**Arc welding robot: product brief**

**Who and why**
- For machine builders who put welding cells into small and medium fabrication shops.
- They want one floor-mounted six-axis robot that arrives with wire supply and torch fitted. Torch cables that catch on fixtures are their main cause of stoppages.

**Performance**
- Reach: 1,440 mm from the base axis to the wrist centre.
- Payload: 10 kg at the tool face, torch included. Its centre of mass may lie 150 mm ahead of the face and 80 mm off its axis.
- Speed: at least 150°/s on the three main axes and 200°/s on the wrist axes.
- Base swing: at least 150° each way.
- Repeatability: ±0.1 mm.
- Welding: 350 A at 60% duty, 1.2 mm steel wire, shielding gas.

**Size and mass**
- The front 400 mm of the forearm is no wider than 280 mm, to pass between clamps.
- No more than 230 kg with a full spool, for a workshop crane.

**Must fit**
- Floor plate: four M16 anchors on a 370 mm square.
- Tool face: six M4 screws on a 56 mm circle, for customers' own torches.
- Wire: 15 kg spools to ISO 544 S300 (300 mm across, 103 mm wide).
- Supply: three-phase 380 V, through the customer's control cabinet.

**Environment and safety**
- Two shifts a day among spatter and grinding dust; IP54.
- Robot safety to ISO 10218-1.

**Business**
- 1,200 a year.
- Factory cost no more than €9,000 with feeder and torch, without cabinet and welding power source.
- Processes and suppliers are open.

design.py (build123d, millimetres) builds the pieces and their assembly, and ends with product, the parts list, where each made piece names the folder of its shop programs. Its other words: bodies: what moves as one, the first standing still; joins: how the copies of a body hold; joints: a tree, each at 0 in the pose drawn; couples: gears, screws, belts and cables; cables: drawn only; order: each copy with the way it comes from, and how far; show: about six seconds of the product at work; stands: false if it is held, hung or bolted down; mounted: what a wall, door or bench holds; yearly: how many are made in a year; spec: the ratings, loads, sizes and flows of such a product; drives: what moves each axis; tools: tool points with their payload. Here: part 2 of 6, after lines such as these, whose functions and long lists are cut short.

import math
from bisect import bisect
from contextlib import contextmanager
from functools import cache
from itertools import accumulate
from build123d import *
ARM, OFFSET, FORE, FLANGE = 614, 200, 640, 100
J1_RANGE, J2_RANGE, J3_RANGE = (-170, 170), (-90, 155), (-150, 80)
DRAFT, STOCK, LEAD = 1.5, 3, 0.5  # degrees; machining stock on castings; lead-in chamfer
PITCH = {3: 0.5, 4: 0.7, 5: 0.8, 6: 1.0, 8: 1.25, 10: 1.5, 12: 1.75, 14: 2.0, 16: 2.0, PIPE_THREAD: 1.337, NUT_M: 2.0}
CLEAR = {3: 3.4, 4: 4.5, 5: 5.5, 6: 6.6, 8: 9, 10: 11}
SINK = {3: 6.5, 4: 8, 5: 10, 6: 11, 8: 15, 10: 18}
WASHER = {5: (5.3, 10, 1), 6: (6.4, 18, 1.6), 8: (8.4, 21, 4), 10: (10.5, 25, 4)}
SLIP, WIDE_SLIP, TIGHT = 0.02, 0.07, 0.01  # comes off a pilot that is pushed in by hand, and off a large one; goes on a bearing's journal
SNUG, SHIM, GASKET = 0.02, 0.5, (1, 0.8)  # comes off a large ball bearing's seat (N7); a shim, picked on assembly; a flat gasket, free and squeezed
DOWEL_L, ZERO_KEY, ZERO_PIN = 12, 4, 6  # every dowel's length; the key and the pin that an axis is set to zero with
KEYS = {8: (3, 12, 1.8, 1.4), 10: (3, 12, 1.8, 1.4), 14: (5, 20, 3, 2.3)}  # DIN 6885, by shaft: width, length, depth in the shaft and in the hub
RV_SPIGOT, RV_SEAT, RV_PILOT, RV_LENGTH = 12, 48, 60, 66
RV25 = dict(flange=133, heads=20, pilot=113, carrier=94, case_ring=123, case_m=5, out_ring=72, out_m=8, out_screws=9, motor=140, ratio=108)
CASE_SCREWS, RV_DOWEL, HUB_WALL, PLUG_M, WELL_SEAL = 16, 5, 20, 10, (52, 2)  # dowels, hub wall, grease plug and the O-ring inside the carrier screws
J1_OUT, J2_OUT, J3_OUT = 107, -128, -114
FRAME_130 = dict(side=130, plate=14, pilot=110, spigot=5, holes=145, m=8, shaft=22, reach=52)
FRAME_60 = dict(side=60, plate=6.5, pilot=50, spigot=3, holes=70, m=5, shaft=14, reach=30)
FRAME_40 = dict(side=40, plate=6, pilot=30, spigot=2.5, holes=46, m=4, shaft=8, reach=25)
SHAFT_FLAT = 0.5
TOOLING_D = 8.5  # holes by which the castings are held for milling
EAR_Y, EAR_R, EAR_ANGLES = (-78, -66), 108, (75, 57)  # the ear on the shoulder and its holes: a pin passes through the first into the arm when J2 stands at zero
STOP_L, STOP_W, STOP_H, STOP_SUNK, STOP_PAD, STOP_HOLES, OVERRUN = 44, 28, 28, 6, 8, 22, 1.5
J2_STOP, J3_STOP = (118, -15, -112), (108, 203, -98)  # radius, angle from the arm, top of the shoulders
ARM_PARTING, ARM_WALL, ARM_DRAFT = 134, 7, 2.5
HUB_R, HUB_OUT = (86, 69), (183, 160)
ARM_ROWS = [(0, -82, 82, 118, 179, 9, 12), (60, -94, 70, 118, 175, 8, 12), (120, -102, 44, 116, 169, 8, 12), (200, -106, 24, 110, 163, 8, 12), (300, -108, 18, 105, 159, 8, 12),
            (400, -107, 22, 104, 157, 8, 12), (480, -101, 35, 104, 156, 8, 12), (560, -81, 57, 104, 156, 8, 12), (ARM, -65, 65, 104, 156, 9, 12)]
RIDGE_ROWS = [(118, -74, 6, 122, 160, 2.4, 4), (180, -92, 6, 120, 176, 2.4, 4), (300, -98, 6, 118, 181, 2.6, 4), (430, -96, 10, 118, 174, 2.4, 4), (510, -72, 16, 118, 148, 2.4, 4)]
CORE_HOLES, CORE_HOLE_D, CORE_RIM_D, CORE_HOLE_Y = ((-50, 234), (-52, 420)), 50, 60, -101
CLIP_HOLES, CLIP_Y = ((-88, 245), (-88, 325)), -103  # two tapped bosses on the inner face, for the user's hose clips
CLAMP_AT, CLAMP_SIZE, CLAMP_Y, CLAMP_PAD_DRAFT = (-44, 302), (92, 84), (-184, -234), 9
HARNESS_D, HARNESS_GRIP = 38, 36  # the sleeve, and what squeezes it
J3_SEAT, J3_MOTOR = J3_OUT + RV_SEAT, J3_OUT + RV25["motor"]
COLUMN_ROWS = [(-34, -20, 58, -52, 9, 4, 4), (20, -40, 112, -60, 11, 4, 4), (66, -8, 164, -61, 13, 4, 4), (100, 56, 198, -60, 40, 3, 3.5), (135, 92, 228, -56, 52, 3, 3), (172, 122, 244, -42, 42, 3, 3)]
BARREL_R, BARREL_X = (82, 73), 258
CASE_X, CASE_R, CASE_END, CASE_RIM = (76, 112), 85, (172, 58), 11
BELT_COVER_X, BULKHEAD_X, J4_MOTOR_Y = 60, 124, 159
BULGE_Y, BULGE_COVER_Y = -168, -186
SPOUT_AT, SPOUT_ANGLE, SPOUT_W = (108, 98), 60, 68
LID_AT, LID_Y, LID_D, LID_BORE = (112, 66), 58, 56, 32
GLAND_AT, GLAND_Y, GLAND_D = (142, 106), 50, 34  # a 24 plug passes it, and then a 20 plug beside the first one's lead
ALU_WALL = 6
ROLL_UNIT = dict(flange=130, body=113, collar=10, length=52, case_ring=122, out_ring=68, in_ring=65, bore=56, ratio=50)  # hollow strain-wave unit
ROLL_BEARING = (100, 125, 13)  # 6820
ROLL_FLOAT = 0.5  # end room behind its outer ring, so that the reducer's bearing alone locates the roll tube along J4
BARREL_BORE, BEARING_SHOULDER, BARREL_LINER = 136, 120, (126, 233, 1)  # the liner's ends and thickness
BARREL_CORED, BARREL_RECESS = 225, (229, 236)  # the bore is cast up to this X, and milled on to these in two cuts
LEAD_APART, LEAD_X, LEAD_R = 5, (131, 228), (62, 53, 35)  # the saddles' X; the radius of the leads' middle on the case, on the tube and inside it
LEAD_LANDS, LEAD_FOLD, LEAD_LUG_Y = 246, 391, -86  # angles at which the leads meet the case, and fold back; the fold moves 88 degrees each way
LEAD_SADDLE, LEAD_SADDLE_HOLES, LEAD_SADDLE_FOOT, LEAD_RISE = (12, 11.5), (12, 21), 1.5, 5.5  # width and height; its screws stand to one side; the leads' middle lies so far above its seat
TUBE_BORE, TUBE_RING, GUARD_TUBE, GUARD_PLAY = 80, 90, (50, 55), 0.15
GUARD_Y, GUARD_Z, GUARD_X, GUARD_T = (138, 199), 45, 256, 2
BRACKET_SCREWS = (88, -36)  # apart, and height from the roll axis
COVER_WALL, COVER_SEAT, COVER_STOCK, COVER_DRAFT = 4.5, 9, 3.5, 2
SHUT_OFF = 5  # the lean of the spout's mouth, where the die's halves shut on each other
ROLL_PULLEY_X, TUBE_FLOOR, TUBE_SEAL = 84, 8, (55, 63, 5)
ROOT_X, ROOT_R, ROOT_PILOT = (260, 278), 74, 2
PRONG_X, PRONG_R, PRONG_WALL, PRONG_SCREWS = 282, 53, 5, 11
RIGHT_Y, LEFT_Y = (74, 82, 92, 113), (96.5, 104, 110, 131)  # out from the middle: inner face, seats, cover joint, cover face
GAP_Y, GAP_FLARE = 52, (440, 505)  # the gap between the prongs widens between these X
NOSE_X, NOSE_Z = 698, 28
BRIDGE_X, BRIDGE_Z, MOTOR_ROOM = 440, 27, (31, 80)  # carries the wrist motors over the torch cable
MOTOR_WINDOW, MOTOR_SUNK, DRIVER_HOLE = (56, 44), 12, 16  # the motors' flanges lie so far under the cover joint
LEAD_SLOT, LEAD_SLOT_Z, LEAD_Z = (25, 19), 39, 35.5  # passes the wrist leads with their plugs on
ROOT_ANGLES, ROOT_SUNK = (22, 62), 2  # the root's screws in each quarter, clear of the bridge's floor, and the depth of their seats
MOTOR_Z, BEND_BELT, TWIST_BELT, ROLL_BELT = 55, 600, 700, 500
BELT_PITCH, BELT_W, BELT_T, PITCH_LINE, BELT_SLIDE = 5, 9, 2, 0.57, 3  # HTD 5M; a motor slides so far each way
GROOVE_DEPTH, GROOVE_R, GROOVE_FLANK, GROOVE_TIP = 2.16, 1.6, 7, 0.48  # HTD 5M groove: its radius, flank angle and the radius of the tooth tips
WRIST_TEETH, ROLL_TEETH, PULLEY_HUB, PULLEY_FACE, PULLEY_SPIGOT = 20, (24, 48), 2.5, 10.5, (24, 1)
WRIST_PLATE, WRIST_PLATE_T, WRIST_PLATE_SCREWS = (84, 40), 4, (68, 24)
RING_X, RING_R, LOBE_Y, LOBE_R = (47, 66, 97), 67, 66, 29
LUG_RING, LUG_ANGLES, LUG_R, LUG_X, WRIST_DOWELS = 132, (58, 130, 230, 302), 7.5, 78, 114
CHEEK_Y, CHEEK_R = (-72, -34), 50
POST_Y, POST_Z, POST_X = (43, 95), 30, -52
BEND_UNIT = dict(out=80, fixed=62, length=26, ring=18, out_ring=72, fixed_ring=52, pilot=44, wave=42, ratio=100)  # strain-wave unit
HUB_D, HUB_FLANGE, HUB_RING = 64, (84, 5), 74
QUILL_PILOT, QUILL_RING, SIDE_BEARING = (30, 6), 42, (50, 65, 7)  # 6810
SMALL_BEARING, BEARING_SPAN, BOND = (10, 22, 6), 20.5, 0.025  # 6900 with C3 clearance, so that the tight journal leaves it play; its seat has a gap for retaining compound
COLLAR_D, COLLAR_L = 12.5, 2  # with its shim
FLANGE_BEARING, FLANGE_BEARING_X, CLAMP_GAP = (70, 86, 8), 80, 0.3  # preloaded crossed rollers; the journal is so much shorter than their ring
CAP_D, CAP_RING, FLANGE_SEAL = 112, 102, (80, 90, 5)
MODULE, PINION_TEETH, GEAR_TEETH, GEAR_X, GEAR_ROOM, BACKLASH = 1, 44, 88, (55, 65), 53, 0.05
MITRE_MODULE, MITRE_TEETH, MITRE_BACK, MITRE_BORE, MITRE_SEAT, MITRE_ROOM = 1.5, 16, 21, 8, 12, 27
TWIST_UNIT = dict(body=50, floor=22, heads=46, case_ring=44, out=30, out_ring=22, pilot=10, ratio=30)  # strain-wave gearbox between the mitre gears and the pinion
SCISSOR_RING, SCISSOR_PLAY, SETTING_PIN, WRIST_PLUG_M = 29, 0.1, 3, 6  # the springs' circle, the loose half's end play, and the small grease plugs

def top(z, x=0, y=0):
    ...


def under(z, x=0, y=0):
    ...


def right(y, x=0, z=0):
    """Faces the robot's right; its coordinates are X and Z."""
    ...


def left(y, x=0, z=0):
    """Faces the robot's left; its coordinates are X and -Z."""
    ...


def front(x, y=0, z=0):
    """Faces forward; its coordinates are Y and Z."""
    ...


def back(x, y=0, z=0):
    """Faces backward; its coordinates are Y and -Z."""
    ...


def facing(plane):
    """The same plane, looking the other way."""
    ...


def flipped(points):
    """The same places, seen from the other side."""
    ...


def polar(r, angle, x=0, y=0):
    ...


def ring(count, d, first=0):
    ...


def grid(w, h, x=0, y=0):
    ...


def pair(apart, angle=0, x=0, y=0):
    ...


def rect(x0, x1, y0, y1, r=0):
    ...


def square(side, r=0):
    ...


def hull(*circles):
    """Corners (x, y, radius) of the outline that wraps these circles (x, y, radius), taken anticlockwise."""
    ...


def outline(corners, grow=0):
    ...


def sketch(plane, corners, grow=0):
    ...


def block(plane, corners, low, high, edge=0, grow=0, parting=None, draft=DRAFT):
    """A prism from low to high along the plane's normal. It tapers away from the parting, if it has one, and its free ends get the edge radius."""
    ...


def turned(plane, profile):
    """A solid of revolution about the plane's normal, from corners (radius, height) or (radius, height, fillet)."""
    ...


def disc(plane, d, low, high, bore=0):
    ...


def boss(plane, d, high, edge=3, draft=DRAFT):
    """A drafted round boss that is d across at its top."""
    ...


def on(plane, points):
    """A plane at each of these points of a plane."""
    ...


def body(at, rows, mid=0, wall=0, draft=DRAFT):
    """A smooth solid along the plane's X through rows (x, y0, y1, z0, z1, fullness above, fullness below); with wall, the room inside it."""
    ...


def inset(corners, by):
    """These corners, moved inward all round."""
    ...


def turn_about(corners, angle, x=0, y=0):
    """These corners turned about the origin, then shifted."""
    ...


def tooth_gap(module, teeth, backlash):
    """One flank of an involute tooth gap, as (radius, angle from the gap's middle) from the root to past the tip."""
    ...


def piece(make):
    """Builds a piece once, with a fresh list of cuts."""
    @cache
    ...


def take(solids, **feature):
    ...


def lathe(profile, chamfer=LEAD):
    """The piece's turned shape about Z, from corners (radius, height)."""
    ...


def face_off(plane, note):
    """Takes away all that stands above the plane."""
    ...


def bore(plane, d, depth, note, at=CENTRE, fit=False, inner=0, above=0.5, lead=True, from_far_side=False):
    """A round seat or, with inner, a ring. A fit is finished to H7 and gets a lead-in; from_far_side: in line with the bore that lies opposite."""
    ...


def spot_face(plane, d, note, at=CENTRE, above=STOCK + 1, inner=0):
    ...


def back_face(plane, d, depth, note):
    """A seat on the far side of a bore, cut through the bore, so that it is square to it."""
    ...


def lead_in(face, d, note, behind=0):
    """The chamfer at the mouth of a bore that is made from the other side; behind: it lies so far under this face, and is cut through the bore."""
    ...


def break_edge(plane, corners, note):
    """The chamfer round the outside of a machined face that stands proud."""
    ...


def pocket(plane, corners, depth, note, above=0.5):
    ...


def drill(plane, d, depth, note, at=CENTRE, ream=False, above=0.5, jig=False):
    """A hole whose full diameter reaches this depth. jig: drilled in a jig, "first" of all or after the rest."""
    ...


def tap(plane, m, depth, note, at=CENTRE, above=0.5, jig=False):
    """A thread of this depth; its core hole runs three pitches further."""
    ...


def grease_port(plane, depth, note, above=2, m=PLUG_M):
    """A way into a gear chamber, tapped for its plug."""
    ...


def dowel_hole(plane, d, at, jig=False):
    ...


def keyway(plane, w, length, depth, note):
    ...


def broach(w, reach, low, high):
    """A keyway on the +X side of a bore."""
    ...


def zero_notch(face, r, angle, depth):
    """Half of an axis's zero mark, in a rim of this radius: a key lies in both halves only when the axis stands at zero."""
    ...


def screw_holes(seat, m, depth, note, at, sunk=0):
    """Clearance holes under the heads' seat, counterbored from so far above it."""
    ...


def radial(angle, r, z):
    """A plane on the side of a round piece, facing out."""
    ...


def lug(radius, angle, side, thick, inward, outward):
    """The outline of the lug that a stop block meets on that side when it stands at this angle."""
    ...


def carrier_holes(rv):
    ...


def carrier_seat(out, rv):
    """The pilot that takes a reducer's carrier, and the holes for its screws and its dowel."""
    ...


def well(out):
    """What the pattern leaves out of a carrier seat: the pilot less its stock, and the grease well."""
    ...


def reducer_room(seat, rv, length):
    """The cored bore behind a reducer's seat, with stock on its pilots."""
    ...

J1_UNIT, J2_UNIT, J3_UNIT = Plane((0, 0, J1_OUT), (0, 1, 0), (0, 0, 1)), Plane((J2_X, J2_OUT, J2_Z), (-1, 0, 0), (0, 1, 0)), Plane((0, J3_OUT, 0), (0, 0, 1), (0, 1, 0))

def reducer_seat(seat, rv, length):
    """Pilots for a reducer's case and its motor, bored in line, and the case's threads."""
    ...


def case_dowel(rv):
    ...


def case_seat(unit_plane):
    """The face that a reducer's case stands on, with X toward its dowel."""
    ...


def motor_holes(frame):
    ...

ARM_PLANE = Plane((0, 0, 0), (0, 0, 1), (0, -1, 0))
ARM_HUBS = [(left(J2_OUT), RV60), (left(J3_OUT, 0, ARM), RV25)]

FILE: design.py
ARM_STOPS = [left(y, *polar(radius, 90 - angle, 0, z)).rotated((0, angle - 90, 0)) for (radius, angle, y), z in ((J2_STOP, 0), (J3_STOP, ARM))]
CLAMP_PAD = rect(-CLAMP_SIZE[0] / 2 - 2, CLAMP_SIZE[0] / 2 + 2, -CLAMP_SIZE[1] / 2 - 2, CLAMP_SIZE[1] / 2 + 2, 8)  # as it is cast, at the top of its stock
CLAMP_SCREWS = grid(CLAMP_SIZE[0] - 24, CLAMP_SIZE[1] - 40)


def arm_rows(rows):
    return [(z, -ahead, -rear, *rest) for z, rear, ahead, *rest in rows]


def behind(out):
    """The face of a hub that the carrier screws bear on."""
    return facing(out.offset(-HUB_WALL))


def hub_recesses(wall=0):
    """The drop-shaped hollows that the carrier screws sit in."""
    return [block(right(0, 0, out.origin.Z), hull((0, 0, rv["out_ring"] / 2 + 17), tail), -out.origin.Y + HUB_WALL + 2 - wall, 200, edge=4, grow=wall, parting=outer, draft=4)
            for (out, rv), outer, tail in zip(ARM_HUBS, HUB_OUT, ((-30, 92, 20), (-30, -80, 16)))]


@cache
def arm_skin():
    with BuildPart() as arm:
        add(body(ARM_PLANE, arm_rows(ARM_ROWS), ARM_PARTING, draft=ARM_DRAFT))
        add(body(ARM_PLANE, arm_rows(RIDGE_ROWS), ARM_PARTING + 6))
        fillet(arm.edges(Select.NEW), 6)
        for (out, rv), r, outer in zip(ARM_HUBS, HUB_R, HUB_OUT):
            hub, face = right(0, 0, out.origin.Z), -out.origin.Y - RV_SPIGOT - STOCK
            add(turned(hub, [(0, face), (r - 1, face, 2), (r, ARM_PARTING), (r - 1.5, outer, 6), (0, outer)]))
            fillet(arm.edges(Select.NEW), 5)
            add(well(out), mode=Mode.SUBTRACT)
        add(hub_recesses(), mode=Mode.SUBTRACT)
        add(block(right(0, *CLAMP_AT), CLAMP_PAD, 146, -CLAMP_Y[0] + STOCK, parting=-CLAMP_Y[0] + STOCK, draft=-CLAMP_PAD_DRAFT))
        fillet(arm.edges(Select.NEW), 4)
        for seat in ARM_STOPS:
            add(block(seat, rect(-STOP_L / 2 - 2, STOP_L / 2 + 2, -STOP_W / 2 - 12, STOP_W / 2 + 12, 6), -12, STOCK, parting=-12))
        for seat in on(left(CORE_HOLE_Y - 14), flipped(CORE_HOLES)):
            add(boss(seat, CORE_RIM_D, 14 + STOCK, 1))
        add([boss(seat, 14, 8, 1, 5) for seat in on(left(CLIP_Y - 8), flipped(CLIP_HOLES))])
    return arm.part


@cache
def arm_core():
    with BuildPart() as core:
        add(body(ARM_PLANE, arm_rows(ARM_ROWS), ARM_PARTING, ARM_WALL, ARM_DRAFT))
        add(body(ARM_PLANE, arm_rows(RIDGE_ROWS), ARM_PARTING + 6, ARM_WALL))
        add(block(Plane.YZ, rect(-250, -50, HUB_R[0] + 4, ARM - HUB_R[1] - 4, 12), -200, 200), mode=Mode.INTERSECT)
        add(hub_recesses(ARM_WALL + 1), mode=Mode.SUBTRACT)
        add([block(seat, rect(-STOP_L / 2 - 16, STOP_L / 2 + 12, -STOP_W / 2 - 7, STOP_W / 2 + 7, 10), -32, 0, edge=3) for seat in ARM_STOPS], mode=Mode.SUBTRACT)
        add(block(right(0, *CLAMP_AT), rect(-60, 60, -34, 34, 5), 166, 200), mode=Mode.SUBTRACT)
        for seat in on(left(CORE_HOLE_Y - 26), flipped(CORE_HOLES)):
            add(boss(seat, CORE_HOLE_D - 2 * STOCK - 2, 60, 2))
    return core.part


@cache
def arm_casting():
    return arm_skin() - arm_core()


@piece
def make_lower_arm():
    with BuildPart() as arm:
        add(arm_casting())
        drill(right(-184), TOOLING_D, 40, "cable tie holes", CORE_HOLES, jig="first")
        for out, rv in ARM_HUBS:
            drill(behind(out), PLUG_M - PITCH[PLUG_M], HUB_WALL, "grease holes", above=STOCK, jig="first")
        for (out, rv), r in zip(ARM_HUBS, HUB_R):
            spot_face(out.offset(RV_SPIGOT), 2 * r + 4, "hub face", inner=70)
            carrier_seat(out, rv)
        for seat in ARM_STOPS:
            pocket(seat, rect(-STOP_L / 2 - 6, STOP_L / 2 + 6, -STOP_W / 2 - 16, STOP_W / 2 + 16, 9), 0, "stop shoulders", above=STOCK + 1)
            pocket(seat, rect(-STOP_L / 2 - 6, STOP_L / 2 + 6, -STOP_W / 2 - 0.05, STOP_W / 2 + 0.05, 5.5), STOP_SUNK, "stop seat")
            tap(seat.offset(-STOP_SUNK), 8, 17.5, "stop threads", pair(STOP_HOLES), jig=True)
        drill(left(J2_OUT + RV_SPIGOT), ZERO_PIN, 5, "zero pin hole", flipped([polar(EAR_R, EAR_ANGLES[0])]), ream=True, above=1, jig=True)
        zero_notch(ARM_HUBS[1][0].offset(RV_SPIGOT), HUB_R[1] - 1, 180, 8)
        spot_face(left(CORE_HOLE_Y), CORE_HOLE_D + 14, "rims of the core holes", flipped(CORE_HOLES))
        bore(left(CORE_HOLE_Y), CORE_HOLE_D, 17, "core holes", flipped(CORE_HOLES), fit=True)
        for rim in on(left(CORE_HOLE_Y), flipped(CORE_HOLES)):
            break_edge(rim, square(CORE_RIM_D, CORE_RIM_D / 2), "core hole's rim")
        pocket(right(CLAMP_Y[0], *CLAMP_AT), rect(-CLAMP_SIZE[0] / 2 - 8, CLAMP_SIZE[0] / 2 + 8, -CLAMP_SIZE[1] / 2 - 8, CLAMP_SIZE[1] / 2 + 8, 11), 0, "clamp pad", above=7)
        break_edge(right(CLAMP_Y[0], *CLAMP_AT), inset(CLAMP_PAD, -STOCK * math.tan(math.radians(CLAMP_PAD_DRAFT))), "clamp pad")
        tap(right(CLAMP_Y[0], *CLAMP_AT), 6, 13, "clamp threads", CLAMP_SCREWS, jig=True)
        tap(left(CLIP_Y), 5, 14, "hose clip threads", flipped(CLIP_HOLES), jig=True)
        for out, rv in ARM_HUBS:
            spot_face(behind(out), WASHER[rv["out_m"]][1] + 2, "seats of the carrier screws", flipped(carrier_holes(rv)), above=STOCK)
            tap(behind(out), PLUG_M, HUB_WALL - 2, "grease plug thread", above=STOCK, jig=True)
    return arm.part


# ================================================================ elbow
COLUMN_PLANE = Plane((0, 0, 0), (0, 0, 1), (0, 1, 0))
GEAR_CASE = hull((0, 0, CASE_R), (CASE_END[0], 0, CASE_END[1]))
CASE_RIM_SCREWS = [polar(CASE_R - CASE_RIM / 2, a) for a in (85, 150, 210, 275)] + [polar(CASE_END[1] - CASE_RIM / 2, a, CASE_END[0]) for a in (-81, -28, 28, 81)]
SPOUT = Plane((SPOUT_AT[0], BULGE_Y, SPOUT_AT[1]), (0, 1, 0), (polar(1, SPOUT_ANGLE)[0], 0, polar(1, SPOUT_ANGLE)[1]))
SPOUT_CORNERS = turn_about([(24, SPOUT_W / 2, 20), (0, SPOUT_W / 2, 6), (0, -SPOUT_W / 2, 6), (56, -SPOUT_W / 2, 16)], SPOUT_ANGLE, *SPOUT_AT)
BULGE = [(80, 113, 6), SPOUT_CORNERS[2], SPOUT_CORNERS[3], (210, 132, 30), (204, 286, 46), (80, 286, 26)]
BULGE_ROOM = [(80, 132, 20), (210, 132, 30), *BULGE[4:]]
BULGE_SCREWS = [(90.5, 190), (95, 271), (185, 265), (198.5, 160), (90, 124), (138.5, 100)]
J3_FACE, ROLL_SEAT, J4_MOTOR_SEAT = right(J3_SEAT), back(CASE_X[1], 0, OFFSET), front(CASE_X[1], J4_MOTOR_Y, OFFSET)
LID_T, LID_SCREWS = 7, pair(LID_D - 12, 50)
HUB_SIDE, VALVE_HOLES = 138, pair(84, 90, -122, 204)
J3_FILLER = back(0.5 - HUB_SIDE / 2, -20)
ROLL_PLATE_SCREWS, GUARD_SCREWS = grid(40, 76), pair(30, 90, GUARD_Y[1] + 12 - J4_MOTOR_Y)
ROLL_CASE_DOWEL, ROLL_OUT_DOWEL = [(ROLL_UNIT["case_ring"] / 2, 0)], [polar(ROLL_UNIT["out_ring"] / 2, 22.5)]
LEAD_LUG, LEAD_SCREWS = right(LEAD_LUG_Y, LEAD_X[0], OFFSET), [(x, 0) for x in LEAD_SADDLE_HOLES]


@cache
def elbow_skin():
    radius, angle, _ = J3_STOP
    case = front(0, 0, OFFSET)
    slanted = front(CASE_X[1] + 6.5, 0, OFFSET).rotated((0, 0, 1.1))
    with BuildPart() as elbow:
        loft([sketch(case.offset(CASE_X[0] - STOCK), GEAR_CASE), sketch(slanted, GEAR_CASE)], ruled=True)
        fillet(elbow.faces().sort_by(Axis.X)[-1].edges(), 5)
        add(turned(case, [(0, 100), (BARREL_R[0], 100), (BARREL_R[1] + 1.5, 215), (BARREL_R[1], BARREL_X + 6), (0, BARREL_X + 6)])
            & block(Plane.XZ, rect(90, BARREL_X + STOCK + 1.5, 100, 300), -90, 90, parting=0))
        add(block(Plane.XZ, BULGE, 0, -BULGE_Y + STOCK, parting=0, draft=1.1))
        add(block(Plane.XZ, rect(190, 212, 176, 232, 4), 0, 152, edge=2, parting=0, draft=1.1))  # pad for a valve or sensor
        add([block(Plane.XZ, rect(190, 214, z - 9, z + 9, 5), 0, 9 - y, edge=2, parting=0, draft=1.1) for y, z in VALVE_HOLES])
        add(body(COLUMN_PLANE, COLUMN_ROWS))
        add(block(Plane.XZ, square(HUB_SIDE, 26), -J3_MOTOR - STOCK, 48, edge=3, parting=0))
        fillet(elbow.edges(Select.NEW), 2.5)
        add(boss(right(-40), RV25["flange"] + 2, -J3_SEAT + STOCK - 40, 1))
        for end, side in zip(J3_RANGE, (-1, 1)):
            add(block(Plane.XZ, lug(radius, 90 - angle + end, side, 28, 32, -2), 0, 94, edge=2, parting=0))
            add(block(Plane.XZ, lug(radius, 90 - angle + end, side, 28, 52, -6), 0, 64, parting=0, grow=-0.5))
        add(boss(left(0, *LID_AT), LID_D, LID_Y + STOCK, 1))
        fillet(elbow.edges(Select.NEW), 4)
        add(boss(left(0, *GLAND_AT), GLAND_D + 12, GLAND_Y + STOCK, 1))
    return elbow.part

@cache
def elbow_core():
    case, inside = front(0, 0, OFFSET), BEARING_SHOULDER / 2 - 2
    with BuildPart() as core:
        add(body(COLUMN_PLANE, COLUMN_ROWS, wall=ALU_WALL))
        add(block(Plane.XZ, [(20, 62, 4), (62, 62, 20), (72, 0, 4), (260, 0), (260, 170), (BULKHEAD_X, 170), (BULKHEAD_X, 112, 8), (20, 104)], -100, 100), mode=Mode.INTERSECT)
        add(turned(case, [(0, 90), (ROLL_UNIT["body"] / 2 - STOCK, 90), (ROLL_UNIT["body"] / 2 - STOCK, BULKHEAD_X, 2), (BARREL_R[0] - ALU_WALL - 2, BULKHEAD_X, 6),
                          (BARREL_BORE / 2, 186), (BARREL_BORE / 2, BARREL_CORED, 6), (inside, 238), (inside, BARREL_X + 14), (0, BARREL_X + 14)]))
        add(block(case, GEAR_CASE, CASE_X[0] - 12, CASE_X[1] - 9, edge=3, grow=-CASE_RIM))
        add(disc(case, ROLL_UNIT["flange"] + 6, 90, CASE_X[1] - STOCK))
        add(block(Plane.XZ, [(BULKHEAD_X - 7, 132, 20), *BULGE_ROOM[1:3], (BULKHEAD_X - 7, 286, 20)], 20, 100, grow=-ALU_WALL - 2))
        add(block(Plane.XZ, BULGE, 36, -BULGE_Y - 27, grow=-10) - disc(case, 2 * CASE_R, 60, BULKHEAD_X + 1))
        add(block(Plane.XZ, BULGE_ROOM, 91, -BULGE_Y + 8, grow=-CASE_RIM - 6))
        add(block(case, GEAR_CASE, CASE_X[0] - 12, CASE_X[0] - STOCK, grow=1))  # print
        add(disc(SPOUT, HARNESS_GRIP, -8, 74))
        add(disc(left(0, *LID_AT), LID_BORE, -10, LID_Y + 8))
        add(block(LEAD_LUG, rect(-20, 28, -10, 10, 4), -11, STOCK), mode=Mode.SUBTRACT)
    return core.part


@cache
def elbow_casting():
    return elbow_skin() - elbow_core() - reducer_room(J3_FACE, RV25, J3_MOTOR - J3_SEAT)


@piece
def make_elbow_housing():
    rim, nose, bulge, lid = back(CASE_X[0], 0, OFFSET), front(BARREL_X, 0, OFFSET), right(BULGE_Y), left(LID_Y, *LID_AT)
    with BuildPart() as elbow:
        add(elbow_casting())
        face_off(bulge, "cable cover joint")
        tap(bulge, 4, 9, "cable cover threads", BULGE_SCREWS)
        pocket(LEAD_LUG, rect(-26, 34, -16, 16, 11), 0, "seat of the lead saddle", above=STOCK + 1)
        tap(LEAD_LUG, 4, 13, "lead saddle threads", LEAD_SCREWS, jig=True)
        spot_face(J3_FACE, RV25["flange"] + 5, "elbow seat")
        reducer_seat(J3_FACE, RV25, J3_MOTOR - J3_SEAT)
        dowel_hole(case_seat(J3_UNIT), RV_DOWEL, case_dowel(RV25))
        zero_notch(J3_FACE, HUB_R[1] - 1, 180, 8)
        pocket(left(J3_MOTOR), square(FRAME_130["side"] + 4, 12), 0, "motor seat", above=8)
        lead_in(left(J3_MOTOR), FRAME_130["pilot"], "motor pilot")
        tap(left(J3_MOTOR), 8, 16, "motor threads", motor_holes(FRAME_130))
        spot_face(lid, LID_D + 4, "lid seat")
        tap(lid, 4, 9, "lid threads", LID_SCREWS)
        spot_face(left(GLAND_Y, *GLAND_AT), GLAND_D + 14, "gland seat", above=12)
        bore(left(GLAND_Y, *GLAND_AT), GLAND_D, 36, "gland hole")
        pocket(rim, hull((0, 0, CASE_R + 2), (CASE_END[0], 0, CASE_END[1] + 2)), 0, "belt cover joint", above=20)
        spot_face(ROLL_SEAT, ROLL_UNIT["flange"] + 4, "roll reducer seat", inner=90)
        bore(ROLL_SEAT, ROLL_UNIT["body"], BULKHEAD_X - CASE_X[1] + 2, "roll reducer pilot", fit=True)
        tap(ROLL_SEAT, 4, 14, "roll reducer threads", ring(8, ROLL_UNIT["case_ring"], 22.5))
        dowel_hole(ROLL_SEAT, 4, ROLL_CASE_DOWEL)
        tap(rim, 4, 9, "belt cover threads", CASE_RIM_SCREWS)
        face_off(nose, "nose")
        bore(nose, ROLL_BEARING[1] - 2 * SNUG, ROLL_BEARING[2] + ROLL_FLOAT, "roll bearing seat", fit=True)
        bore(nose.offset(-ROLL_BEARING[2]), BEARING_SHOULDER, 14, "way for the roll tube and its saddle")
        for x in BARREL_RECESS:
            back_face(nose, BARREL_BORE + 1, BARREL_X - x, "room for the wrist leads' loop")
        zero_notch(nose, BARREL_R[1], 90, 8)
        pocket(J4_MOTOR_SEAT, rect(-38, 74, -50, 50, 11), 0, "roll motor seat", above=6)
        bore(J4_MOTOR_SEAT, 50, 12, "way for the roll pulley")
        tap(J4_MOTOR_SEAT, 5, 11, "motor plate threads", ROLL_PLATE_SCREWS)
        tap(J4_MOTOR_SEAT, 4, 11, "guard threads", GUARD_SCREWS)
        grease_port(J3_FILLER, 18, "grease filler")
        tap(front(212), 5, 8, "threads beside the pad", VALVE_HOLES, jig=True)
    return elbow.part


# ================================================================ covers
def cover_block(plane, corners, high, grow, edge=0):
    return block(plane, corners, -COVER_STOCK, high, edge=edge, grow=grow, parting=-COVER_STOCK, draft=COVER_DRAFT)


def cover_room(plane, corners, high, screws, grow=0):
    room = cover_block(plane, corners, high - COVER_WALL, grow - PRONG_WALL + 0.5, 2)
    return room - [boss(facing(p.offset(high)), 11, high + COVER_STOCK + 2, 1, COVER_DRAFT) for p in on(plane, screws)]


def shell(plane, corners, high, screws, edge=5):
    """A cast cover that stands on the plane, with stock under its rim and a boss round each screw."""
    return cover_block(plane, corners, high, 0.12, edge) - cover_room(plane, corners, high, screws)


def cover_holes(plane, high, screws, gasket=GASKET[1]):
    joint = facing(plane.offset(gasket))
    face_off(joint, "joint")
    drill(joint, CLEAR[4], COVER_SEAT + 0.5, "screw holes", flipped(screws))
    spot_face(plane.offset(COVER_SEAT), SINK[4], "counterbores", screws, above=high - COVER_SEAT + 0.5)


BELT_COVER, BELT_COVER_H = back(CASE_X[0], 0, OFFSET), CASE_X[0] - BELT_COVER_X
BRACKET_HOLES = pair(BRACKET_SCREWS[0], 0, 0, BRACKET_SCREWS[1])


@cache
def belt_cover_casting():
    inside = front(BELT_COVER_X + 2, 0, OFFSET)
    with BuildPart() as cover:
        add(shell(BELT_COVER, GEAR_CASE, BELT_COVER_H, flipped(CASE_RIM_SCREWS)))
        add(boss(inside, TUBE_SEAL[1] + 10, 10, 2, 2))
        add([boss(p, 16, 12, 2, 2) for p in on(inside, BRACKET_HOLES)])
        add(boss(front(BELT_COVER_X - 1, 0, OFFSET), TUBE_SEAL[0] - 4, 20, 1, -2), mode=Mode.SUBTRACT)
    return cover.part


@piece
def make_belt_cover():
    outside = back(BELT_COVER_X, 0, OFFSET)
    with BuildPart() as cover:
        add(belt_cover_casting())
        cover_holes(BELT_COVER, BELT_COVER_H, flipped(CASE_RIM_SCREWS))
        bore(outside, TUBE_SEAL[1], TUBE_SEAL[2], "seal seat", fit=True)
        bore(outside.offset(-TUBE_SEAL[2]), TUBE_SEAL[0] + 2, 8, "way for the guard tube")
        tap(outside, 6, 16.5, "bracket threads", flipped(BRACKET_HOLES), jig=True)
    return cover.part


CABLE_COVER, CABLE_COVER_H, CABLE_COVER_INSET = right(BULGE_Y), BULGE_Y - BULGE_COVER_Y, 3


def spout_room():
    """The cover's half of the way that the harness comes in by."""
    r = HARNESS_GRIP / 2
    return turned(SPOUT, [(0, -12), (r, -12), (r, 79, 17), (0, 79)]) + block(CABLE_COVER, turn_about([(-12, -r), (79, -r, 17), (79, r, 17), (-12, r)], SPOUT_ANGLE, *SPOUT_AT), -COVER_STOCK - 1, 0, parting=0, draft=-SHUT_OFF)


@cache
def cable_cover_casting():
    with BuildPart() as cover:
        add(turned(SPOUT, [(0, -10), (HARNESS_D / 2 + 5, -10), (HARNESS_D / 2 + 5, 84, 22), (0, 84)]))
        add(cover_block(CABLE_COVER, BULGE, 40, -CABLE_COVER_INSET - 0.3), mode=Mode.INTERSECT)
        add(cover_block(CABLE_COVER, BULGE, CABLE_COVER_H, -CABLE_COVER_INSET, 2))
        add(cover_room(CABLE_COVER, BULGE_ROOM, CABLE_COVER_H, BULGE_SCREWS, -CABLE_COVER_INSET), mode=Mode.SUBTRACT)
        add(spout_room(), mode=Mode.SUBTRACT)
    return cover.part


@piece
def make_cable_cover():
    with BuildPart() as cover:
        add(cable_cover_casting())
        cover_holes(CABLE_COVER, CABLE_COVER_H + 2, BULGE_SCREWS, gasket=0)
    return cover.part


# ================================================================ forearm
PRONG_BACK = [(490, 84, 500), (PRONG_X, 88, 10), (PRONG_X, -12, 10), (470, -24, 300)]
RIGHT_PRONG = [*PRONG_BACK, (585, -36, 100), (626, -PRONG_R, 50), (FORE + PRONG_R, -PRONG_R, PRONG_R), (FORE + PRONG_R, 44, PRONG_R)]
LEFT_PRONG = [*PRONG_BACK, (585, -38, 100), (650, -58, 50), (680, -NOSE_Z, 14), (NOSE_X, -NOSE_Z, 9), (NOSE_X, NOSE_Z, 9), (682, NOSE_Z, 14), (655, PRONG_R, 45)]
BEND_MOTOR_X, TWIST_MOTOR_X = (FORE - math.sqrt(((belt - WRIST_TEETH * BELT_PITCH) / 2) ** 2 - MOTOR_Z ** 2) for belt in (BEND_BELT, TWIST_BELT))
ROOT_SCREWS, ROOT_DOWEL = [polar(TUBE_RING / 2, half + way * a) for half in (0, 180) for way in (1, -1) for a in ROOT_ANGLES], [(TUBE_RING / 2, 0)]
ROOT_SEAT, BRIDGE_SCREWS = front(ROOT_X[1] - ROOT_SUNK), [p for p in ROOT_SCREWS if p[1] > BRIDGE_Z]  # these two are reached through the bridge
LEAD_WINDOW = rect(-LEAD_SLOT[0] / 2, LEAD_SLOT[0] / 2, -LEAD_SLOT[1] / 2, LEAD_SLOT[1] / 2, 4.5)
HUB_DOWEL, BEND_CASE_DOWEL, BEND_OUT_DOWEL = [polar(HUB_RING / 2, 90)], [(BEND_UNIT["fixed_ring"] / 2, 0)], [(BEND_UNIT["out_ring"] / 2, 0)]


def rim_screws(corners):
    """Places at even steps round a prong's rim, the first at its upper rear corner."""
    rim = outline(corners, -5.5)
    first = rim.param_at_point(rim.edges().filter_by(GeomType.CIRCLE).sort_by_distance((PRONG_X, 88))[0] @ 0.5)
    return [(round(p.X, 1), round(p.Y, 1)) for p in (rim @ ((first + k / PRONG_SCREWS) % 1) for k in range(PRONG_SCREWS))]


def prong(side):
    """For the right (-1) or left (1) prong: its planes by their distance from the middle, its distances, outline and cover screws, and its motor's X."""
    if side < 0:
        return lambda y, x=0, z=0: right(-y, x, z), RIGHT_Y, RIGHT_PRONG, rim_screws(RIGHT_PRONG), BEND_MOTOR_X
    return left, LEFT_Y, flipped(LEFT_PRONG), flipped(rim_screws(LEFT_PRONG)) + pair(2 * NOSE_Z - 15, 90, NOSE_X - 6), TWIST_MOTOR_X


def fork_gap(wall=0):
    """The room between the prongs, seen from above."""
    def flank(y, way):
        return [(ROOT_X[1] - wall, way * (GAP_Y + wall), 5), (GAP_FLARE[0] - wall / 2, way * (GAP_Y + wall), 70), (GAP_FLARE[1] - wall / 2, way * (y + wall), 70), (NOSE_X + 30, way * (y + wall))]
    return block(Plane.XY, flank(RIGHT_Y[0], -1) + flank(LEFT_Y[0], 1)[::-1], -110, 120)


def between_prongs():
    return fork_gap() - block(Plane.XZ, [(250, BRIDGE_Z), (BRIDGE_X, BRIDGE_Z, 8), (BRIDGE_X, 130), (250, 130)], -150, 150) + disc(front(0), GUARD_TUBE[1] - 2 * STOCK - 1, 230, ROOT_X[1] + 1)


@cache
def forearm_skin():
    with BuildPart() as forearm:
        for side in (-1, 1):
            plane, (_, _, joint, _), corners, _, _ = prong(side)
            add(block(plane(0), corners, 0, joint + 2, grow=joint * math.tan(math.radians(1.1)), parting=0, draft=1.1))
        root = turned(front(0), [(0, 250), (ROOT_R, 250), (ROOT_R, 300, 90), (GAP_Y + 6, 385, 120), (GAP_Y - 6, 415), (0, 415)])
        rear = ROOT_X[0] - ROOT_PILOT - STOCK - 1
        add(root & block(Plane.XZ, [(rear, -84), (300, -84), (312, -57), (420, -2), (420, 84), (rear, 84)], -80, 80, parting=0, draft=1.1))  # the cone ends in a land under the prongs
        fillet(forearm.edges(Select.NEW), 2)
        add(between_prongs(), mode=Mode.SUBTRACT)
    return forearm.part


def belt_room(side):
    """What the pattern leaves out of a prong, for its belt."""
    plane, (_, seat, joint, _), corners, screws, _ = prong(side)
    with BuildPart() as room:
        add(block(plane(0), corners, GAP_Y, joint + 4, grow=-PRONG_WALL, parting=joint + 4))
        add(fork_gap(PRONG_WALL), mode=Mode.SUBTRACT)
        shelf = rect(250, BRIDGE_X + 4, BRIDGE_Z, 120, 6)
        add(block(plane(0), shelf if side < 0 else flipped(shelf), 30, joint - MOTOR_SUNK + 2, parting=joint - MOTOR_SUNK + 2, draft=-DRAFT), mode=Mode.SUBTRACT)
        add(boss(plane(60, FORE), 74 if side > 0 else 110, seat + 2 - 60, 1), mode=Mode.SUBTRACT)
        add(boss(facing(plane(joint, FORE)), HUB_D - 2 * STOCK - 2, joint - 70, 1, 2))
        add([boss(p, 11, joint + 5 - 40, 1) for p in on(plane(40), screws)], mode=Mode.SUBTRACT)
    return room.part


@cache
def motor_room():
    """The core in the bridge, with its prints through the windows."""
    with BuildPart() as core:
        add(block(Plane.XZ, rect(PRONG_X + 6, BRIDGE_X - 6, *MOTOR_ROOM, 6), MOTOR_SUNK + 8 - LEFT_Y[2], RIGHT_Y[2] - MOTOR_SUNK - 8, edge=3))
        add(block(front(0), rect(-32, 32, MOTOR_ROOM[0], 54, 4), ROOT_X[1], PRONG_X + 14))
        for side, x in ((-1, BEND_MOTOR_X), (1, TWIST_MOTOR_X)):
            plane, (_, _, joint, _), _, _, _ = prong(side)
            add(block(plane(0, x, MOTOR_Z), rect(-MOTOR_WINDOW[0] / 2, MOTOR_WINDOW[0] / 2, -MOTOR_WINDOW[1] / 2, MOTOR_WINDOW[1] / 2, 4), 60, joint - MOTOR_SUNK + 5))
        add(block(right(0, 324, MOTOR_Z), rect(-22, 22, -16, 16, 8), 60, RIGHT_Y[2] - MOTOR_SUNK + 5))  # for a hand to reach the plugs
    return core.part


@cache
def forearm_casting():
    return forearm_skin() - belt_room(-1) - belt_room(1) - motor_room()


@piece
def make_forearm():
    root = back(ROOT_X[0])
    with BuildPart() as forearm:
        add(forearm_casting())
        for side in (-1, 1):
            plane, (inner, seat, joint, _), _, screws, x = prong(side)
            face_off(plane(joint), "cover joint")
            tap(plane(joint), 4, 9, "cover threads", screws)
            motor_seat, reach = plane(joint - MOTOR_SUNK, x, MOTOR_Z), WRIST_PLATE[0] / 2 + BELT_SLIDE
            pocket(motor_seat, rect(-reach, reach, -21, 21, 3.5), 0, "motor plate seat", above=MOTOR_SUNK)
            tap(motor_seat, 4, 10, "motor plate threads", grid(*WRIST_PLATE_SCREWS))
            spot_face(plane(seat, FORE), HUB_FLANGE[0] + 2 if side < 0 else 78, "hub seat", above=joint - seat)
            bore(plane(seat, FORE), HUB_D if side < 0 else SIDE_BEARING[1] - SNUG, seat - inner + 1, "wrist bore", fit=True, from_far_side=side < 0)
        tap(right(-RIGHT_Y[1], FORE), 4, 10, "hub threads", ring(6, HUB_RING))
        dowel_hole(right(-RIGHT_Y[1], FORE), 4, HUB_DOWEL)
        face_off(root.offset(ROOT_PILOT), "root")
        spot_face(root, 2 * ROOT_R + 4, "relief round the bearing land", inner=ROLL_BEARING[0] + 6, above=ROOT_PILOT + 0.5)
        bore(root.offset(ROOT_PILOT), ROLL_BEARING[0], ROOT_PILOT, "roll tube pilot", fit=True)
        bore(root, GUARD_TUBE[1] + GUARD_PLAY, ROOT_X[1] - ROOT_X[0], "guard tube seat", fit=True)
        drill(root, CLEAR[5], ROOT_X[1] - ROOT_X[0] + 1, "root screw holes", flipped(ROOT_SCREWS))
        dowel_hole(root, 5, ROOT_DOWEL)
        pocket(back(ROOT_X[0], 0, LEAD_SLOT_Z), LEAD_WINDOW, ROOT_X[1] - ROOT_X[0] + 1, "slot for the wrist leads")
        spot_face(ROOT_SEAT, DRIVER_HOLE, "seats of the root screws", [p for p in ROOT_SCREWS if p not in BRIDGE_SCREWS], above=ROOT_SUNK + 6)
        spot_face(ROOT_SEAT, DRIVER_HOLE, "driver holes, and the seats behind them", BRIDGE_SCREWS, above=BRIDGE_X - ROOT_SEAT.origin.X + 1)
        zero_notch(root, BARREL_R[1], -90, 8)
        drill(under(-PRONG_R, FORE, -RIGHT_Y[0] - 5), ZERO_KEY, 4, "zero mark of J5, beside the one in the wrist's cheek", above=1, jig=True)
    return forearm.part


@cache
def fork_cover_casting(side):
    plane, (_, _, joint, face), corners, screws, _ = prong(side)
    return shell(plane(joint), corners, face - joint, screws)


@piece
def make_fork_cover(side):
    plane, (_, _, joint, face), _, screws, _ = prong(side)
    with BuildPart() as cover:
        add(fork_cover_casting(side))
        cover_holes(plane(joint), face - joint, screws)
    return cover.part


def make_right_fork_cover():
    return make_fork_cover(-1)


def make_left_fork_cover():
    return make_fork_cover(1)


# ================================================================ wrist
TEARDROP = hull((0, 0, RING_R), (LOBE_Y, 0, LOBE_R))
LUGS = [polar(LUG_RING / 2, a) for a in LUG_ANGLES]
BEND_SCREWS = ring(12, BEND_UNIT["out_ring"], 15)
TWIST_SCREWS = [polar(TWIST_UNIT["case_ring"] / 2, a) for a in (60, 120, 240, 300)]
PINION_SCREWS, PINION_DOWEL, SETTING_HOLE = ring(4, TWIST_UNIT["out_ring"], 45), [(-TWIST_UNIT["out_ring"] / 2, 0)], [(TWIST_UNIT["out_ring"] / 2, 0)]
PINION_PORT = front(RING_X[2], LOBE_Y + SETTING_HOLE[0][0])  # grease goes in here, and the pinion's setting pin comes out
MITRE_FILLER, MITRE_OUTLET = top(POST_Z, 0, LOBE_Y + 10), under(-POST_Z, 10, LOBE_Y)  # on opposite sides of the mesh
SPUR_OUTLET = Plane((RING_X[1] - 6.5, *polar(RING_R, 205)), (1, 0, 0), (0, *polar(1, 205)))  # across the chamber from the port
WRIST_JOINT, CHEEK, POST = front(RING_X[1]), right(CHEEK_Y[0]), left(POST_Y[1])


def wrist_pockets(reach=4):
    """What the die's side cores leave out of the cheek and of the post."""
    cheek = boss(facing(CHEEK.offset(reach)), BEND_UNIT["out"] - 2 * STOCK - 2, reach + BEND_UNIT["length"] - STOCK, 3, 2)
    mitre = boss(facing(POST.offset(reach)), MITRE_ROOM - 2 * STOCK - 1, reach + POST_Y[1] - LOBE_Y, 3, 2)
    return [cheek], [mitre, block(POST, rect(POST_X + 9, -27, -20, 20, 6), POST_Y[0] - POST_Y[1] + 8, reach, edge=2, parting=reach, draft=2)]


@cache
def wrist_casting():
    parting = RING_X[0] + 3
    with BuildPart() as wrist:
        add(block(Plane.XZ, [(-CHEEK_R, -CHEEK_R + 1, CHEEK_R - 1.2), (parting, -CHEEK_R - 1), (parting, CHEEK_R + 1), (-CHEEK_R, CHEEK_R - 1, CHEEK_R - 1.2)], 20, 90))
        add(block(front(0), rect(CHEEK_Y[0] - 3.5, CHEEK_Y[1] + 1, -70, 70), -60, parting, parting=parting, draft=1.1), mode=Mode.INTERSECT)
        add(block(front(0), rect(POST_Y[0] - 1, POST_Y[1] + 3.5, -POST_Z - 1, POST_Z + 1, 8), POST_X, parting, edge=5, parting=parting, draft=1.1))
        add(block(front(0), TEARDROP, RING_X[0], RING_X[1] + 2, edge=1.5, grow=0.4, parting=parting))
        add(boss(back(parting, LOBE_Y), 2 * LOBE_R - 1.5, parting - TWIST_UNIT["floor"] + 9))
        for lug_at in LUGS:
            add(block(front(0, *lug_at), square(2 * LUG_R, LUG_R), parting, RING_X[1] + 2, grow=0.4, parting=parting))
        add(block(front(0), hull((0, 0, 44), (LOBE_Y, 0, 22)), GEAR_ROOM + 2, RING_X[1] + 3, edge=1, parting=RING_X[1] + 3, draft=2), mode=Mode.SUBTRACT)
        add(boss(back(RING_X[1], LOBE_Y), MITRE_ROOM - 2 * STOCK - 1, RING_X[1] - 18, 3, 2), mode=Mode.SUBTRACT)
        add(boss(back(RING_X[1], LOBE_Y), TWIST_UNIT["body"] - 2 * STOCK - 5, RING_X[1] - TWIST_UNIT["floor"] - STOCK, 3, 2), mode=Mode.SUBTRACT)
        add(sum(wrist_pockets(), []), mode=Mode.SUBTRACT)
        add(turned(front(0), [(0, 40), (26.5, 40), (26, parting), (26.5, 60), (0, 60)]), mode=Mode.SUBTRACT)
    return wrist.part


@piece
def make_wrist_body():
    floor, cheek_floor = front(GEAR_ROOM), CHEEK.offset(-BEND_UNIT["length"])
    with BuildPart() as wrist:
        add(wrist_casting())
        face_off(CHEEK, "cheek")
        bore(CHEEK, BEND_UNIT["out"], BEND_UNIT["length"], "bend reducer seat", fit=True)
        tap(cheek_floor, 3, 8, "bend reducer threads", BEND_SCREWS, jig=True)
        dowel_hole(cheek_floor, 4, BEND_OUT_DOWEL)
        drill(under(-CHEEK_R, 0, CHEEK_Y[0] + 5), ZERO_KEY, 4, "zero mark of J5", above=1, jig=True)
        tap(back(POST_X, POST_Y[1] - 15), 4, 5, "threads for a hose clip", pair(28, 90), jig=True)
        face_off(POST, "post")
        bore(POST, QUILL_PILOT[0], QUILL_PILOT[1] + 0.5, "quill pilot", fit=True)
        bore(POST.offset(-QUILL_PILOT[1] - 0.5), MITRE_ROOM, POST_Y[1] - LOBE_Y - 2, "room for the driving mitre gear")
        tap(POST, 3, 10, "quill threads", ring(4, QUILL_RING, 45))
        face_off(WRIST_JOINT, "joint")
        pocket(WRIST_JOINT, hull((0, 0, MODULE * (GEAR_TEETH + 2) / 2 + 2), (LOBE_Y, 0, TWIST_UNIT["body"] / 2 + 0.8)), RING_X[1] - GEAR_ROOM, "gear chamber")
        bore(floor, TUBE_SEAL[1], TUBE_SEAL[2], "seal seat", fit=True)
        bore(floor.offset(-TUBE_SEAL[2]), TUBE_SEAL[0] + 2, 2, "way for the flange")
        bore(front(GEAR_ROOM, LOBE_Y), TWIST_UNIT["body"], GEAR_ROOM - TWIST_UNIT["floor"], "gearbox seat", fit=True)
        bore(front(TWIST_UNIT["floor"], LOBE_Y), MITRE_ROOM, TWIST_UNIT["floor"] - 4, "room for the driven mitre gear")
        tap(front(TWIST_UNIT["floor"], LOBE_Y), 3, 7, "gearbox threads", TWIST_SCREWS, jig=True)
        tap(WRIST_JOINT, 5, 10, "housing threads", LUGS)
        dowel_hole(WRIST_JOINT, 4, pair(WRIST_DOWELS, 90))
        grease_port(MITRE_FILLER, POST_Z - 10, "mitre gears' grease filler", m=WRIST_PLUG_M)
        grease_port(MITRE_OUTLET, POST_Z - 10, "mitre gears' grease outlet", m=WRIST_PLUG_M)
        grease_port(SPUR_OUTLET, 22, "spur gears' grease outlet", m=WRIST_PLUG_M)
    return wrist.part


@cache
def twist_casting():
    parting = RING_X[1] - STOCK - 0.5
    with BuildPart() as housing:
        add(block(front(0), TEARDROP, parting, RING_X[2] + 2, edge=4, parting=parting))
        for lug_at in LUGS:
            add(block(front(0, *lug_at), square(2 * LUG_R, LUG_R), parting, LUG_X + 2, parting=parting))
        add(turned(front(0), [(0, parting - 1), (37, parting - 1), (38, 90, 2), (52, 90, 2), (53, 110), (0, 110)]), mode=Mode.SUBTRACT)
    return housing.part


@piece
def make_twist_housing():
    joint, face, cap_seat = back(RING_X[1]), front(RING_X[2]), front(FLANGE_BEARING_X + FLANGE_BEARING[2] + SHIM)
    with BuildPart() as housing:
        add(twist_casting())
        face_off(joint, "joint")
        bore(joint, FLANGE_BEARING[1] - 4, FLANGE_BEARING_X - RING_X[1] + 2, "bearing shoulder")
        bore(joint, TWIST_UNIT["out"], 6, "room for the scissor gear's screw", [(LOBE_Y, 0)])
        dowel_hole(joint, 4, pair(WRIST_DOWELS, 90))
        face_off(face, "front")
        bore(face, CAP_D, RING_X[2] - cap_seat.origin.X, "cap recess", fit=True, inner=70)
        bore(cap_seat, FLANGE_BEARING[1], FLANGE_BEARING[2] + SHIM, "flange bearing seat", fit=True, inner=60)
        tap(cap_seat, 3, 8, "cap threads", ring(8, CAP_RING, 22.5))
        screw_holes(front(LUG_X), 5, LUG_X - RING_X[1], "housing screw holes", LUGS, sunk=RING_X[2] - LUG_X)
        zero_notch(face, RING_R - 5, 180, 3)
        grease_port(PINION_PORT, RING_X[2] - RING_X[1] - 2, "grease port")
    return housing.part


# ================================================================ turned pieces: Z is the axis
def steps(outside, inside=()):
    """A stepped profile from rows (diameter, from, to) of the outside and of the bore, both rising."""
    def corners(rows):
        return [(d / 2, z) for d, *ends in rows for z in ends]
    return corners(outside) + (corners(inside)[::-1] or [(0, outside[-1][2]), (0, outside[0][1])])


def fine(profile, size=0.3):
    """The same profile for thin steps and bearing shoulders: only edges with room for it get a lead-in."""
    near = lambda k: min(math.dist(profile[k][:2], profile[n][:2]) for n in (k - 1, (k + 1) % len(profile)))
    return [p if len(p) > 2 else (*p, size if near(k) > 2.5 * size else 0) for k, p in enumerate(profile)]


def set_screw_holes(m, z, inner, outer, angles):
    for angle in angles:
        tap(radial(angle, outer, z), m, outer - inner + 3 * PITCH[m], "set screw thread", jig=True)


def flat(d, low, high, note):
    """A flat on a shaft's +X side, open toward the end that high names."""
    pocket(radial(0, d / 2 - SHAFT_FLAT, 0), rect(*sorted((low, high + math.copysign(5, high - low))), -d, d, 3.5), 0, note, above=2)


@piece
def make_elbow_lid():
    with BuildPart() as lid:
        lathe(fine(steps([(LID_BORE - 2, -2, 0), (LID_D, 0, LID_T)]), 0.7))
        screw_holes(top(4), 4, 4, "screw holes", LID_SCREWS, sunk=LID_T - 4)
    return lid.part

@piece
def make_core_plug():
    with BuildPart() as plug:
        lathe([(CORE_HOLE_D / 2 - 3, -8), (CORE_HOLE_D / 2 + 0.04, -8), (CORE_HOLE_D / 2 + 0.04, 0), (CORE_HOLE_D / 2 + 4, 0, 0), (CORE_HOLE_D / 2 + 4, 2, 1), (0, 2), (0, -1), (CORE_HOLE_D / 2 - 3, -1)])
    return plug.part


ROLL_OUT = CASE_X[1] + ROLL_UNIT["length"]
TUBE_L, TUBE_SADDLE = ROOT_X[0] - ROLL_OUT, Plane((0, LEAD_RISE - LEAD_R[1], LEAD_X[1] - ROLL_OUT), (0, 0, -1), (0, -1, 0))


@piece
def make_roll_tube():
    """Its floor keeps the guard tube clear of the reducer's fast input."""
    shoulder, d = BARREL_X - ROLL_BEARING[2] - ROLL_OUT, ROLL_BEARING[0]
    with BuildPart() as tube:
        lathe(fine(steps([(d - 4, -2, shoulder - 5), (d + 6, shoulder - 5, shoulder), (d + TIGHT, shoulder, TUBE_L - ROOT_PILOT), (d - SLIP, TUBE_L - ROOT_PILOT, TUBE_L)], [(TUBE_BORE, -2, 0), (GUARD_TUBE[1] + GUARD_PLAY, 0, TUBE_FLOOR), (TUBE_BORE, TUBE_FLOOR, TUBE_L)]), LEAD))
        drill(under(0), CLEAR[4], TUBE_FLOOR + 1, "reducer screw holes", ring(8, ROLL_UNIT["out_ring"]))
        drill(under(0), 4, TUBE_FLOOR + 1, "dowel hole", flipped(ROLL_OUT_DOWEL), ream=True)
        tap(top(TUBE_L), 5, 14, "forearm threads", ROOT_SCREWS)
        dowel_hole(top(TUBE_L), 5, ROOT_DOWEL)
        pocket(TUBE_SADDLE, rect(-9, 29, -16, 16, 8.5), 0, "seat of the lead saddle", above=1)
        pocket(TUBE_SADDLE, rect(-9, 21, -TUBE_BORE / 2 - 1, -10, 8.5), LEAD_R[1] - LEAD_RISE, "window for the wrist leads")
        tap(TUBE_SADDLE, 4, 9, "lead saddle threads", LEAD_SCREWS)
    return tube.part


GUARD_TUBE_X = (BELT_COVER_X - 8, ROOT_X[1])


@piece
def make_guard_tube():
    with BuildPart() as tube:
        with BuildSketch():
            Circle(GUARD_TUBE[1] / 2)
            Circle(GUARD_TUBE[0] / 2, mode=Mode.SUBTRACT)
        extrude(amount=GUARD_TUBE_X[1] - GUARD_TUBE_X[0])
    return tube.part


# ---------------------------------------------------------------- pulleys
def pulley_d(teeth):
    return round(teeth * BELT_PITCH / math.pi - 2 * PITCH_LINE, 2)


def groove_shape(teeth):
    """One belt groove on +X, anticlockwise from outside the pulley."""
    r, flank = pulley_d(teeth) / 2, math.radians(GROOVE_FLANK)
    narrow = GROOVE_R * math.tan(math.pi / 4 - flank / 2)
    wide = narrow + GROOVE_DEPTH * math.tan(flank)
    crest = math.sqrt(r ** 2 - wide ** 2)
    side = [(r + 1, wide + 0.6), (crest, wide + 0.6), (crest, wide, GROOVE_TIP), (r - GROOVE_DEPTH, narrow, GROOVE_R)]
    return side + flipped(side)[::-1]


def grooves(plane, teeth, depth, above=0.5):
    """The belt grooves, cut from the pulley's open end."""
    corners = groove_shape(teeth)
    take([block(plane, turn_about(corners, 360 * k / teeth), -depth, above) for k in range(teeth)], kind="grooves", plane=plane, count=teeth, corners=corners, depth=depth, above=above, note="belt grooves")


PULLEY_L, ROLL_HUB, ROLL_FACE = PULLEY_HUB + PULLEY_FACE, 7, 10
PULLEY_SCREW = PULLEY_L / 2 + 0.5  # the key drives; the set screw, sunk under a groove, only keeps the pulley in line


def hub_keyway(bore_d, low, high):
    broach(KEYS[bore_d][0], bore_d / 2 + KEYS[bore_d][3], low, high)


@piece
def make_pulley(bore_d, flanged):
    """Only the motor's pulley takes a second flange, so the belt slides sideways onto the other."""
    d = pulley_d(WRIST_TEETH)
    rows = [(d + 4, 0, PULLEY_HUB), (d, PULLEY_HUB, PULLEY_L)]
    rows = [*rows, (PULLEY_SPIGOT[0] + 0.06, PULLEY_L, PULLEY_L + PULLEY_SPIGOT[1])] if flanged else [(COLLAR_D, -0.5, 0), *rows]
    ends = rows[0][1], rows[-1][2]
    with BuildPart() as pulley:
        lathe(fine(steps(rows, [(bore_d, *ends)])))
        grooves(top(PULLEY_L), WRIST_TEETH, PULLEY_FACE, 1.5)
        set_screw_holes(3, PULLEY_SCREW, bore_d / 2, d / 2, [90])
        hub_keyway(bore_d, *ends)
    return pulley.part


def make_wrist_pulley():
    return make_pulley(SMALL_BEARING[0], False)


def make_bend_motor_pulley():
    """The twist motor has the same."""
    return make_pulley(FRAME_40["shaft"], True)


@piece
def make_pulley_flange():
    with BuildPart() as flange:
        lathe(steps([(pulley_d(WRIST_TEETH) + 4, 0, PULLEY_SPIGOT[1])], [(PULLEY_SPIGOT[0], 0, PULLEY_SPIGOT[1])]), 0)
    return flange.part


@piece
def make_roll_motor_pulley():
    d = pulley_d(ROLL_TEETH[0])
    with BuildPart() as pulley:
        lathe(fine(steps([(d + 5, 0, ROLL_HUB), (d, ROLL_HUB, ROLL_HUB + ROLL_FACE)], [(FRAME_60["shaft"], 0, ROLL_HUB + ROLL_FACE)])))
        grooves(top(ROLL_HUB + ROLL_FACE), ROLL_TEETH[0], ROLL_FACE)
        set_screw_holes(4, ROLL_HUB / 2, FRAME_60["shaft"] / 2, d / 2 + 2.5, [90])
        hub_keyway(FRAME_60["shaft"], 0, ROLL_HUB + ROLL_FACE)
    return pulley.part


@piece
def make_roll_pulley():
    d = pulley_d(ROLL_TEETH[1])
    with BuildPart() as pulley:
        lathe(fine(steps([(d, 0, ROLL_FACE), (d + 6, ROLL_FACE, ROLL_FACE + 2)], [(ROLL_UNIT["bore"] + 3, 0, ROLL_FACE + 2)]), LEAD))
        grooves(under(0), ROLL_TEETH[1], ROLL_FACE)
        drill(under(0), CLEAR[3], ROLL_FACE + 3, "screw holes", ring(6, ROLL_UNIT["in_ring"]))
    return pulley.part


# ---------------------------------------------------------------- wrist drive
SHAFT_END, KEY_AT = BEARING_SPAN + PULLEY_L + 1.5, BEARING_SPAN + 0.5 + PULLEY_L / 2
KEY_W, KEY_L, KEY_DEPTH = KEYS[SMALL_BEARING[0]][:3]


@piece
def make_input_shaft():
    d, inner = SMALL_BEARING[0], -COLLAR_L - MITRE_SEAT
    with BuildPart() as shaft:
        lathe(fine(steps([(MITRE_BORE - SLIP, inner, SHIM - COLLAR_L), (COLLAR_D, SHIM - COLLAR_L, 0), (d + TIGHT, 0, BEARING_SPAN), (d - SLIP, BEARING_SPAN, SHAFT_END)])))
        keyway(radial(0, d / 2, KEY_AT), KEY_W, KEY_L, KEY_DEPTH, "keyway")
        flat(MITRE_BORE, 0.2 - COLLAR_L, inner, "drive flat")
        tap(under(inner), 3, 8.5, "thread for the wave generator's screw", jig=True)
    return shaft.part


def bearing_pair(low, high):
    """The bore for two small bearings, the outer one flush with the face at high."""
    _, d, w = SMALL_BEARING
    return [(d + BOND, low, high - BEARING_SPAN + w), (d - 2.5, high - BEARING_SPAN + w, high - w), (d + BOND, high - w, high)]


HUB_BACK, HUB_NOSE, QUILL_NOSE = -CHEEK_Y[0] - RIGHT_Y[1], RIGHT_Y[2] - 0.5 - RIGHT_Y[1], LEFT_Y[2] - 0.5 - POST_Y[1]
QUILL_SCREW_SEAT = QUILL_NOSE - 3.5


@piece
def make_bend_hub():
    with BuildPart() as hub:
        lathe(fine(steps([(BEND_UNIT["pilot"] - SLIP, HUB_BACK - 2, HUB_BACK), (HUB_D - SLIP, HUB_BACK, 0), (HUB_FLANGE[0], 0, HUB_FLANGE[1]), (30, HUB_FLANGE[1], HUB_NOSE)], bearing_pair(HUB_BACK - 2, HUB_NOSE)), LEAD))
        drill(top(HUB_FLANGE[1]), CLEAR[4], HUB_FLANGE[1] + 1, "prong screw holes", ring(6, HUB_RING))
        drill(top(HUB_FLANGE[1]), CLEAR[4], HUB_FLANGE[1] - HUB_BACK + 1, "reducer screw holes", ring(8, BEND_UNIT["fixed_ring"], 22.5))
        drill(top(HUB_FLANGE[1]), 4, HUB_FLANGE[1] + 1, "prong dowel hole", HUB_DOWEL, ream=True)
        drill(top(HUB_FLANGE[1]), 4, HUB_FLANGE[1] - HUB_BACK + 1, "reducer dowel hole", BEND_CASE_DOWEL, ream=True)
    return hub.part


@piece
def make_quill():
    land = LEFT_Y[1] - POST_Y[1]
    with BuildPart() as quill:
        lathe(fine(steps([(QUILL_PILOT[0] - SLIP, -QUILL_PILOT[1], 0), (SIDE_BEARING[0] + TIGHT, 0, land), (SIDE_BEARING[0] + 4, land, QUILL_NOSE)], bearing_pair(-QUILL_PILOT[1], QUILL_NOSE)), LEAD))
        screw_holes(top(QUILL_SCREW_SEAT), 3, QUILL_SCREW_SEAT, "screw holes", ring(4, QUILL_RING, 45), sunk=3.5)
    return quill.part


def hobbed(teeth, first=0):
    """Involute teeth on the blank; a gap lies at the angle first."""
    flank = tooth_gap(MODULE, teeth, BACKLASH)
    sides = [[Vector(r * math.cos(a), way * r * math.sin(a), GEAR_X[0] - 0.5) for r, a in flank] for way in (1, -1)]
    gap = Face(Wire([Edge.make_spline(sides[0]), Edge.make_line(sides[0][-1], sides[1][-1]), Edge.make_spline(sides[1]), Edge.make_line(sides[1][0], sides[0][0])]))
    cutter = Solid.extrude(gap, (0, 0, GEAR_X[1] - GEAR_X[0] + 1))
    take([cutter.rotate(Axis.Z, first + 360 * k / teeth) for k in range(teeth)], kind="teeth", teeth=teeth)


PINION_W = (GEAR_X[1] - GEAR_X[0]) / 2
PINION_SET = math.degrees(0.9 * BACKLASH / (MODULE * PINION_TEETH / 2))  # the springs turn each half so far from the middle of its play
SPLIT_X = GEAR_X[0] + PINION_W
SPRING_PLACES = [Plane((*polar(SCISSOR_RING / 2, a), SPLIT_X), (*polar(1, a - 90), 0), (0, 0, 1)) for a in (90, 270)]  # X runs along the spring
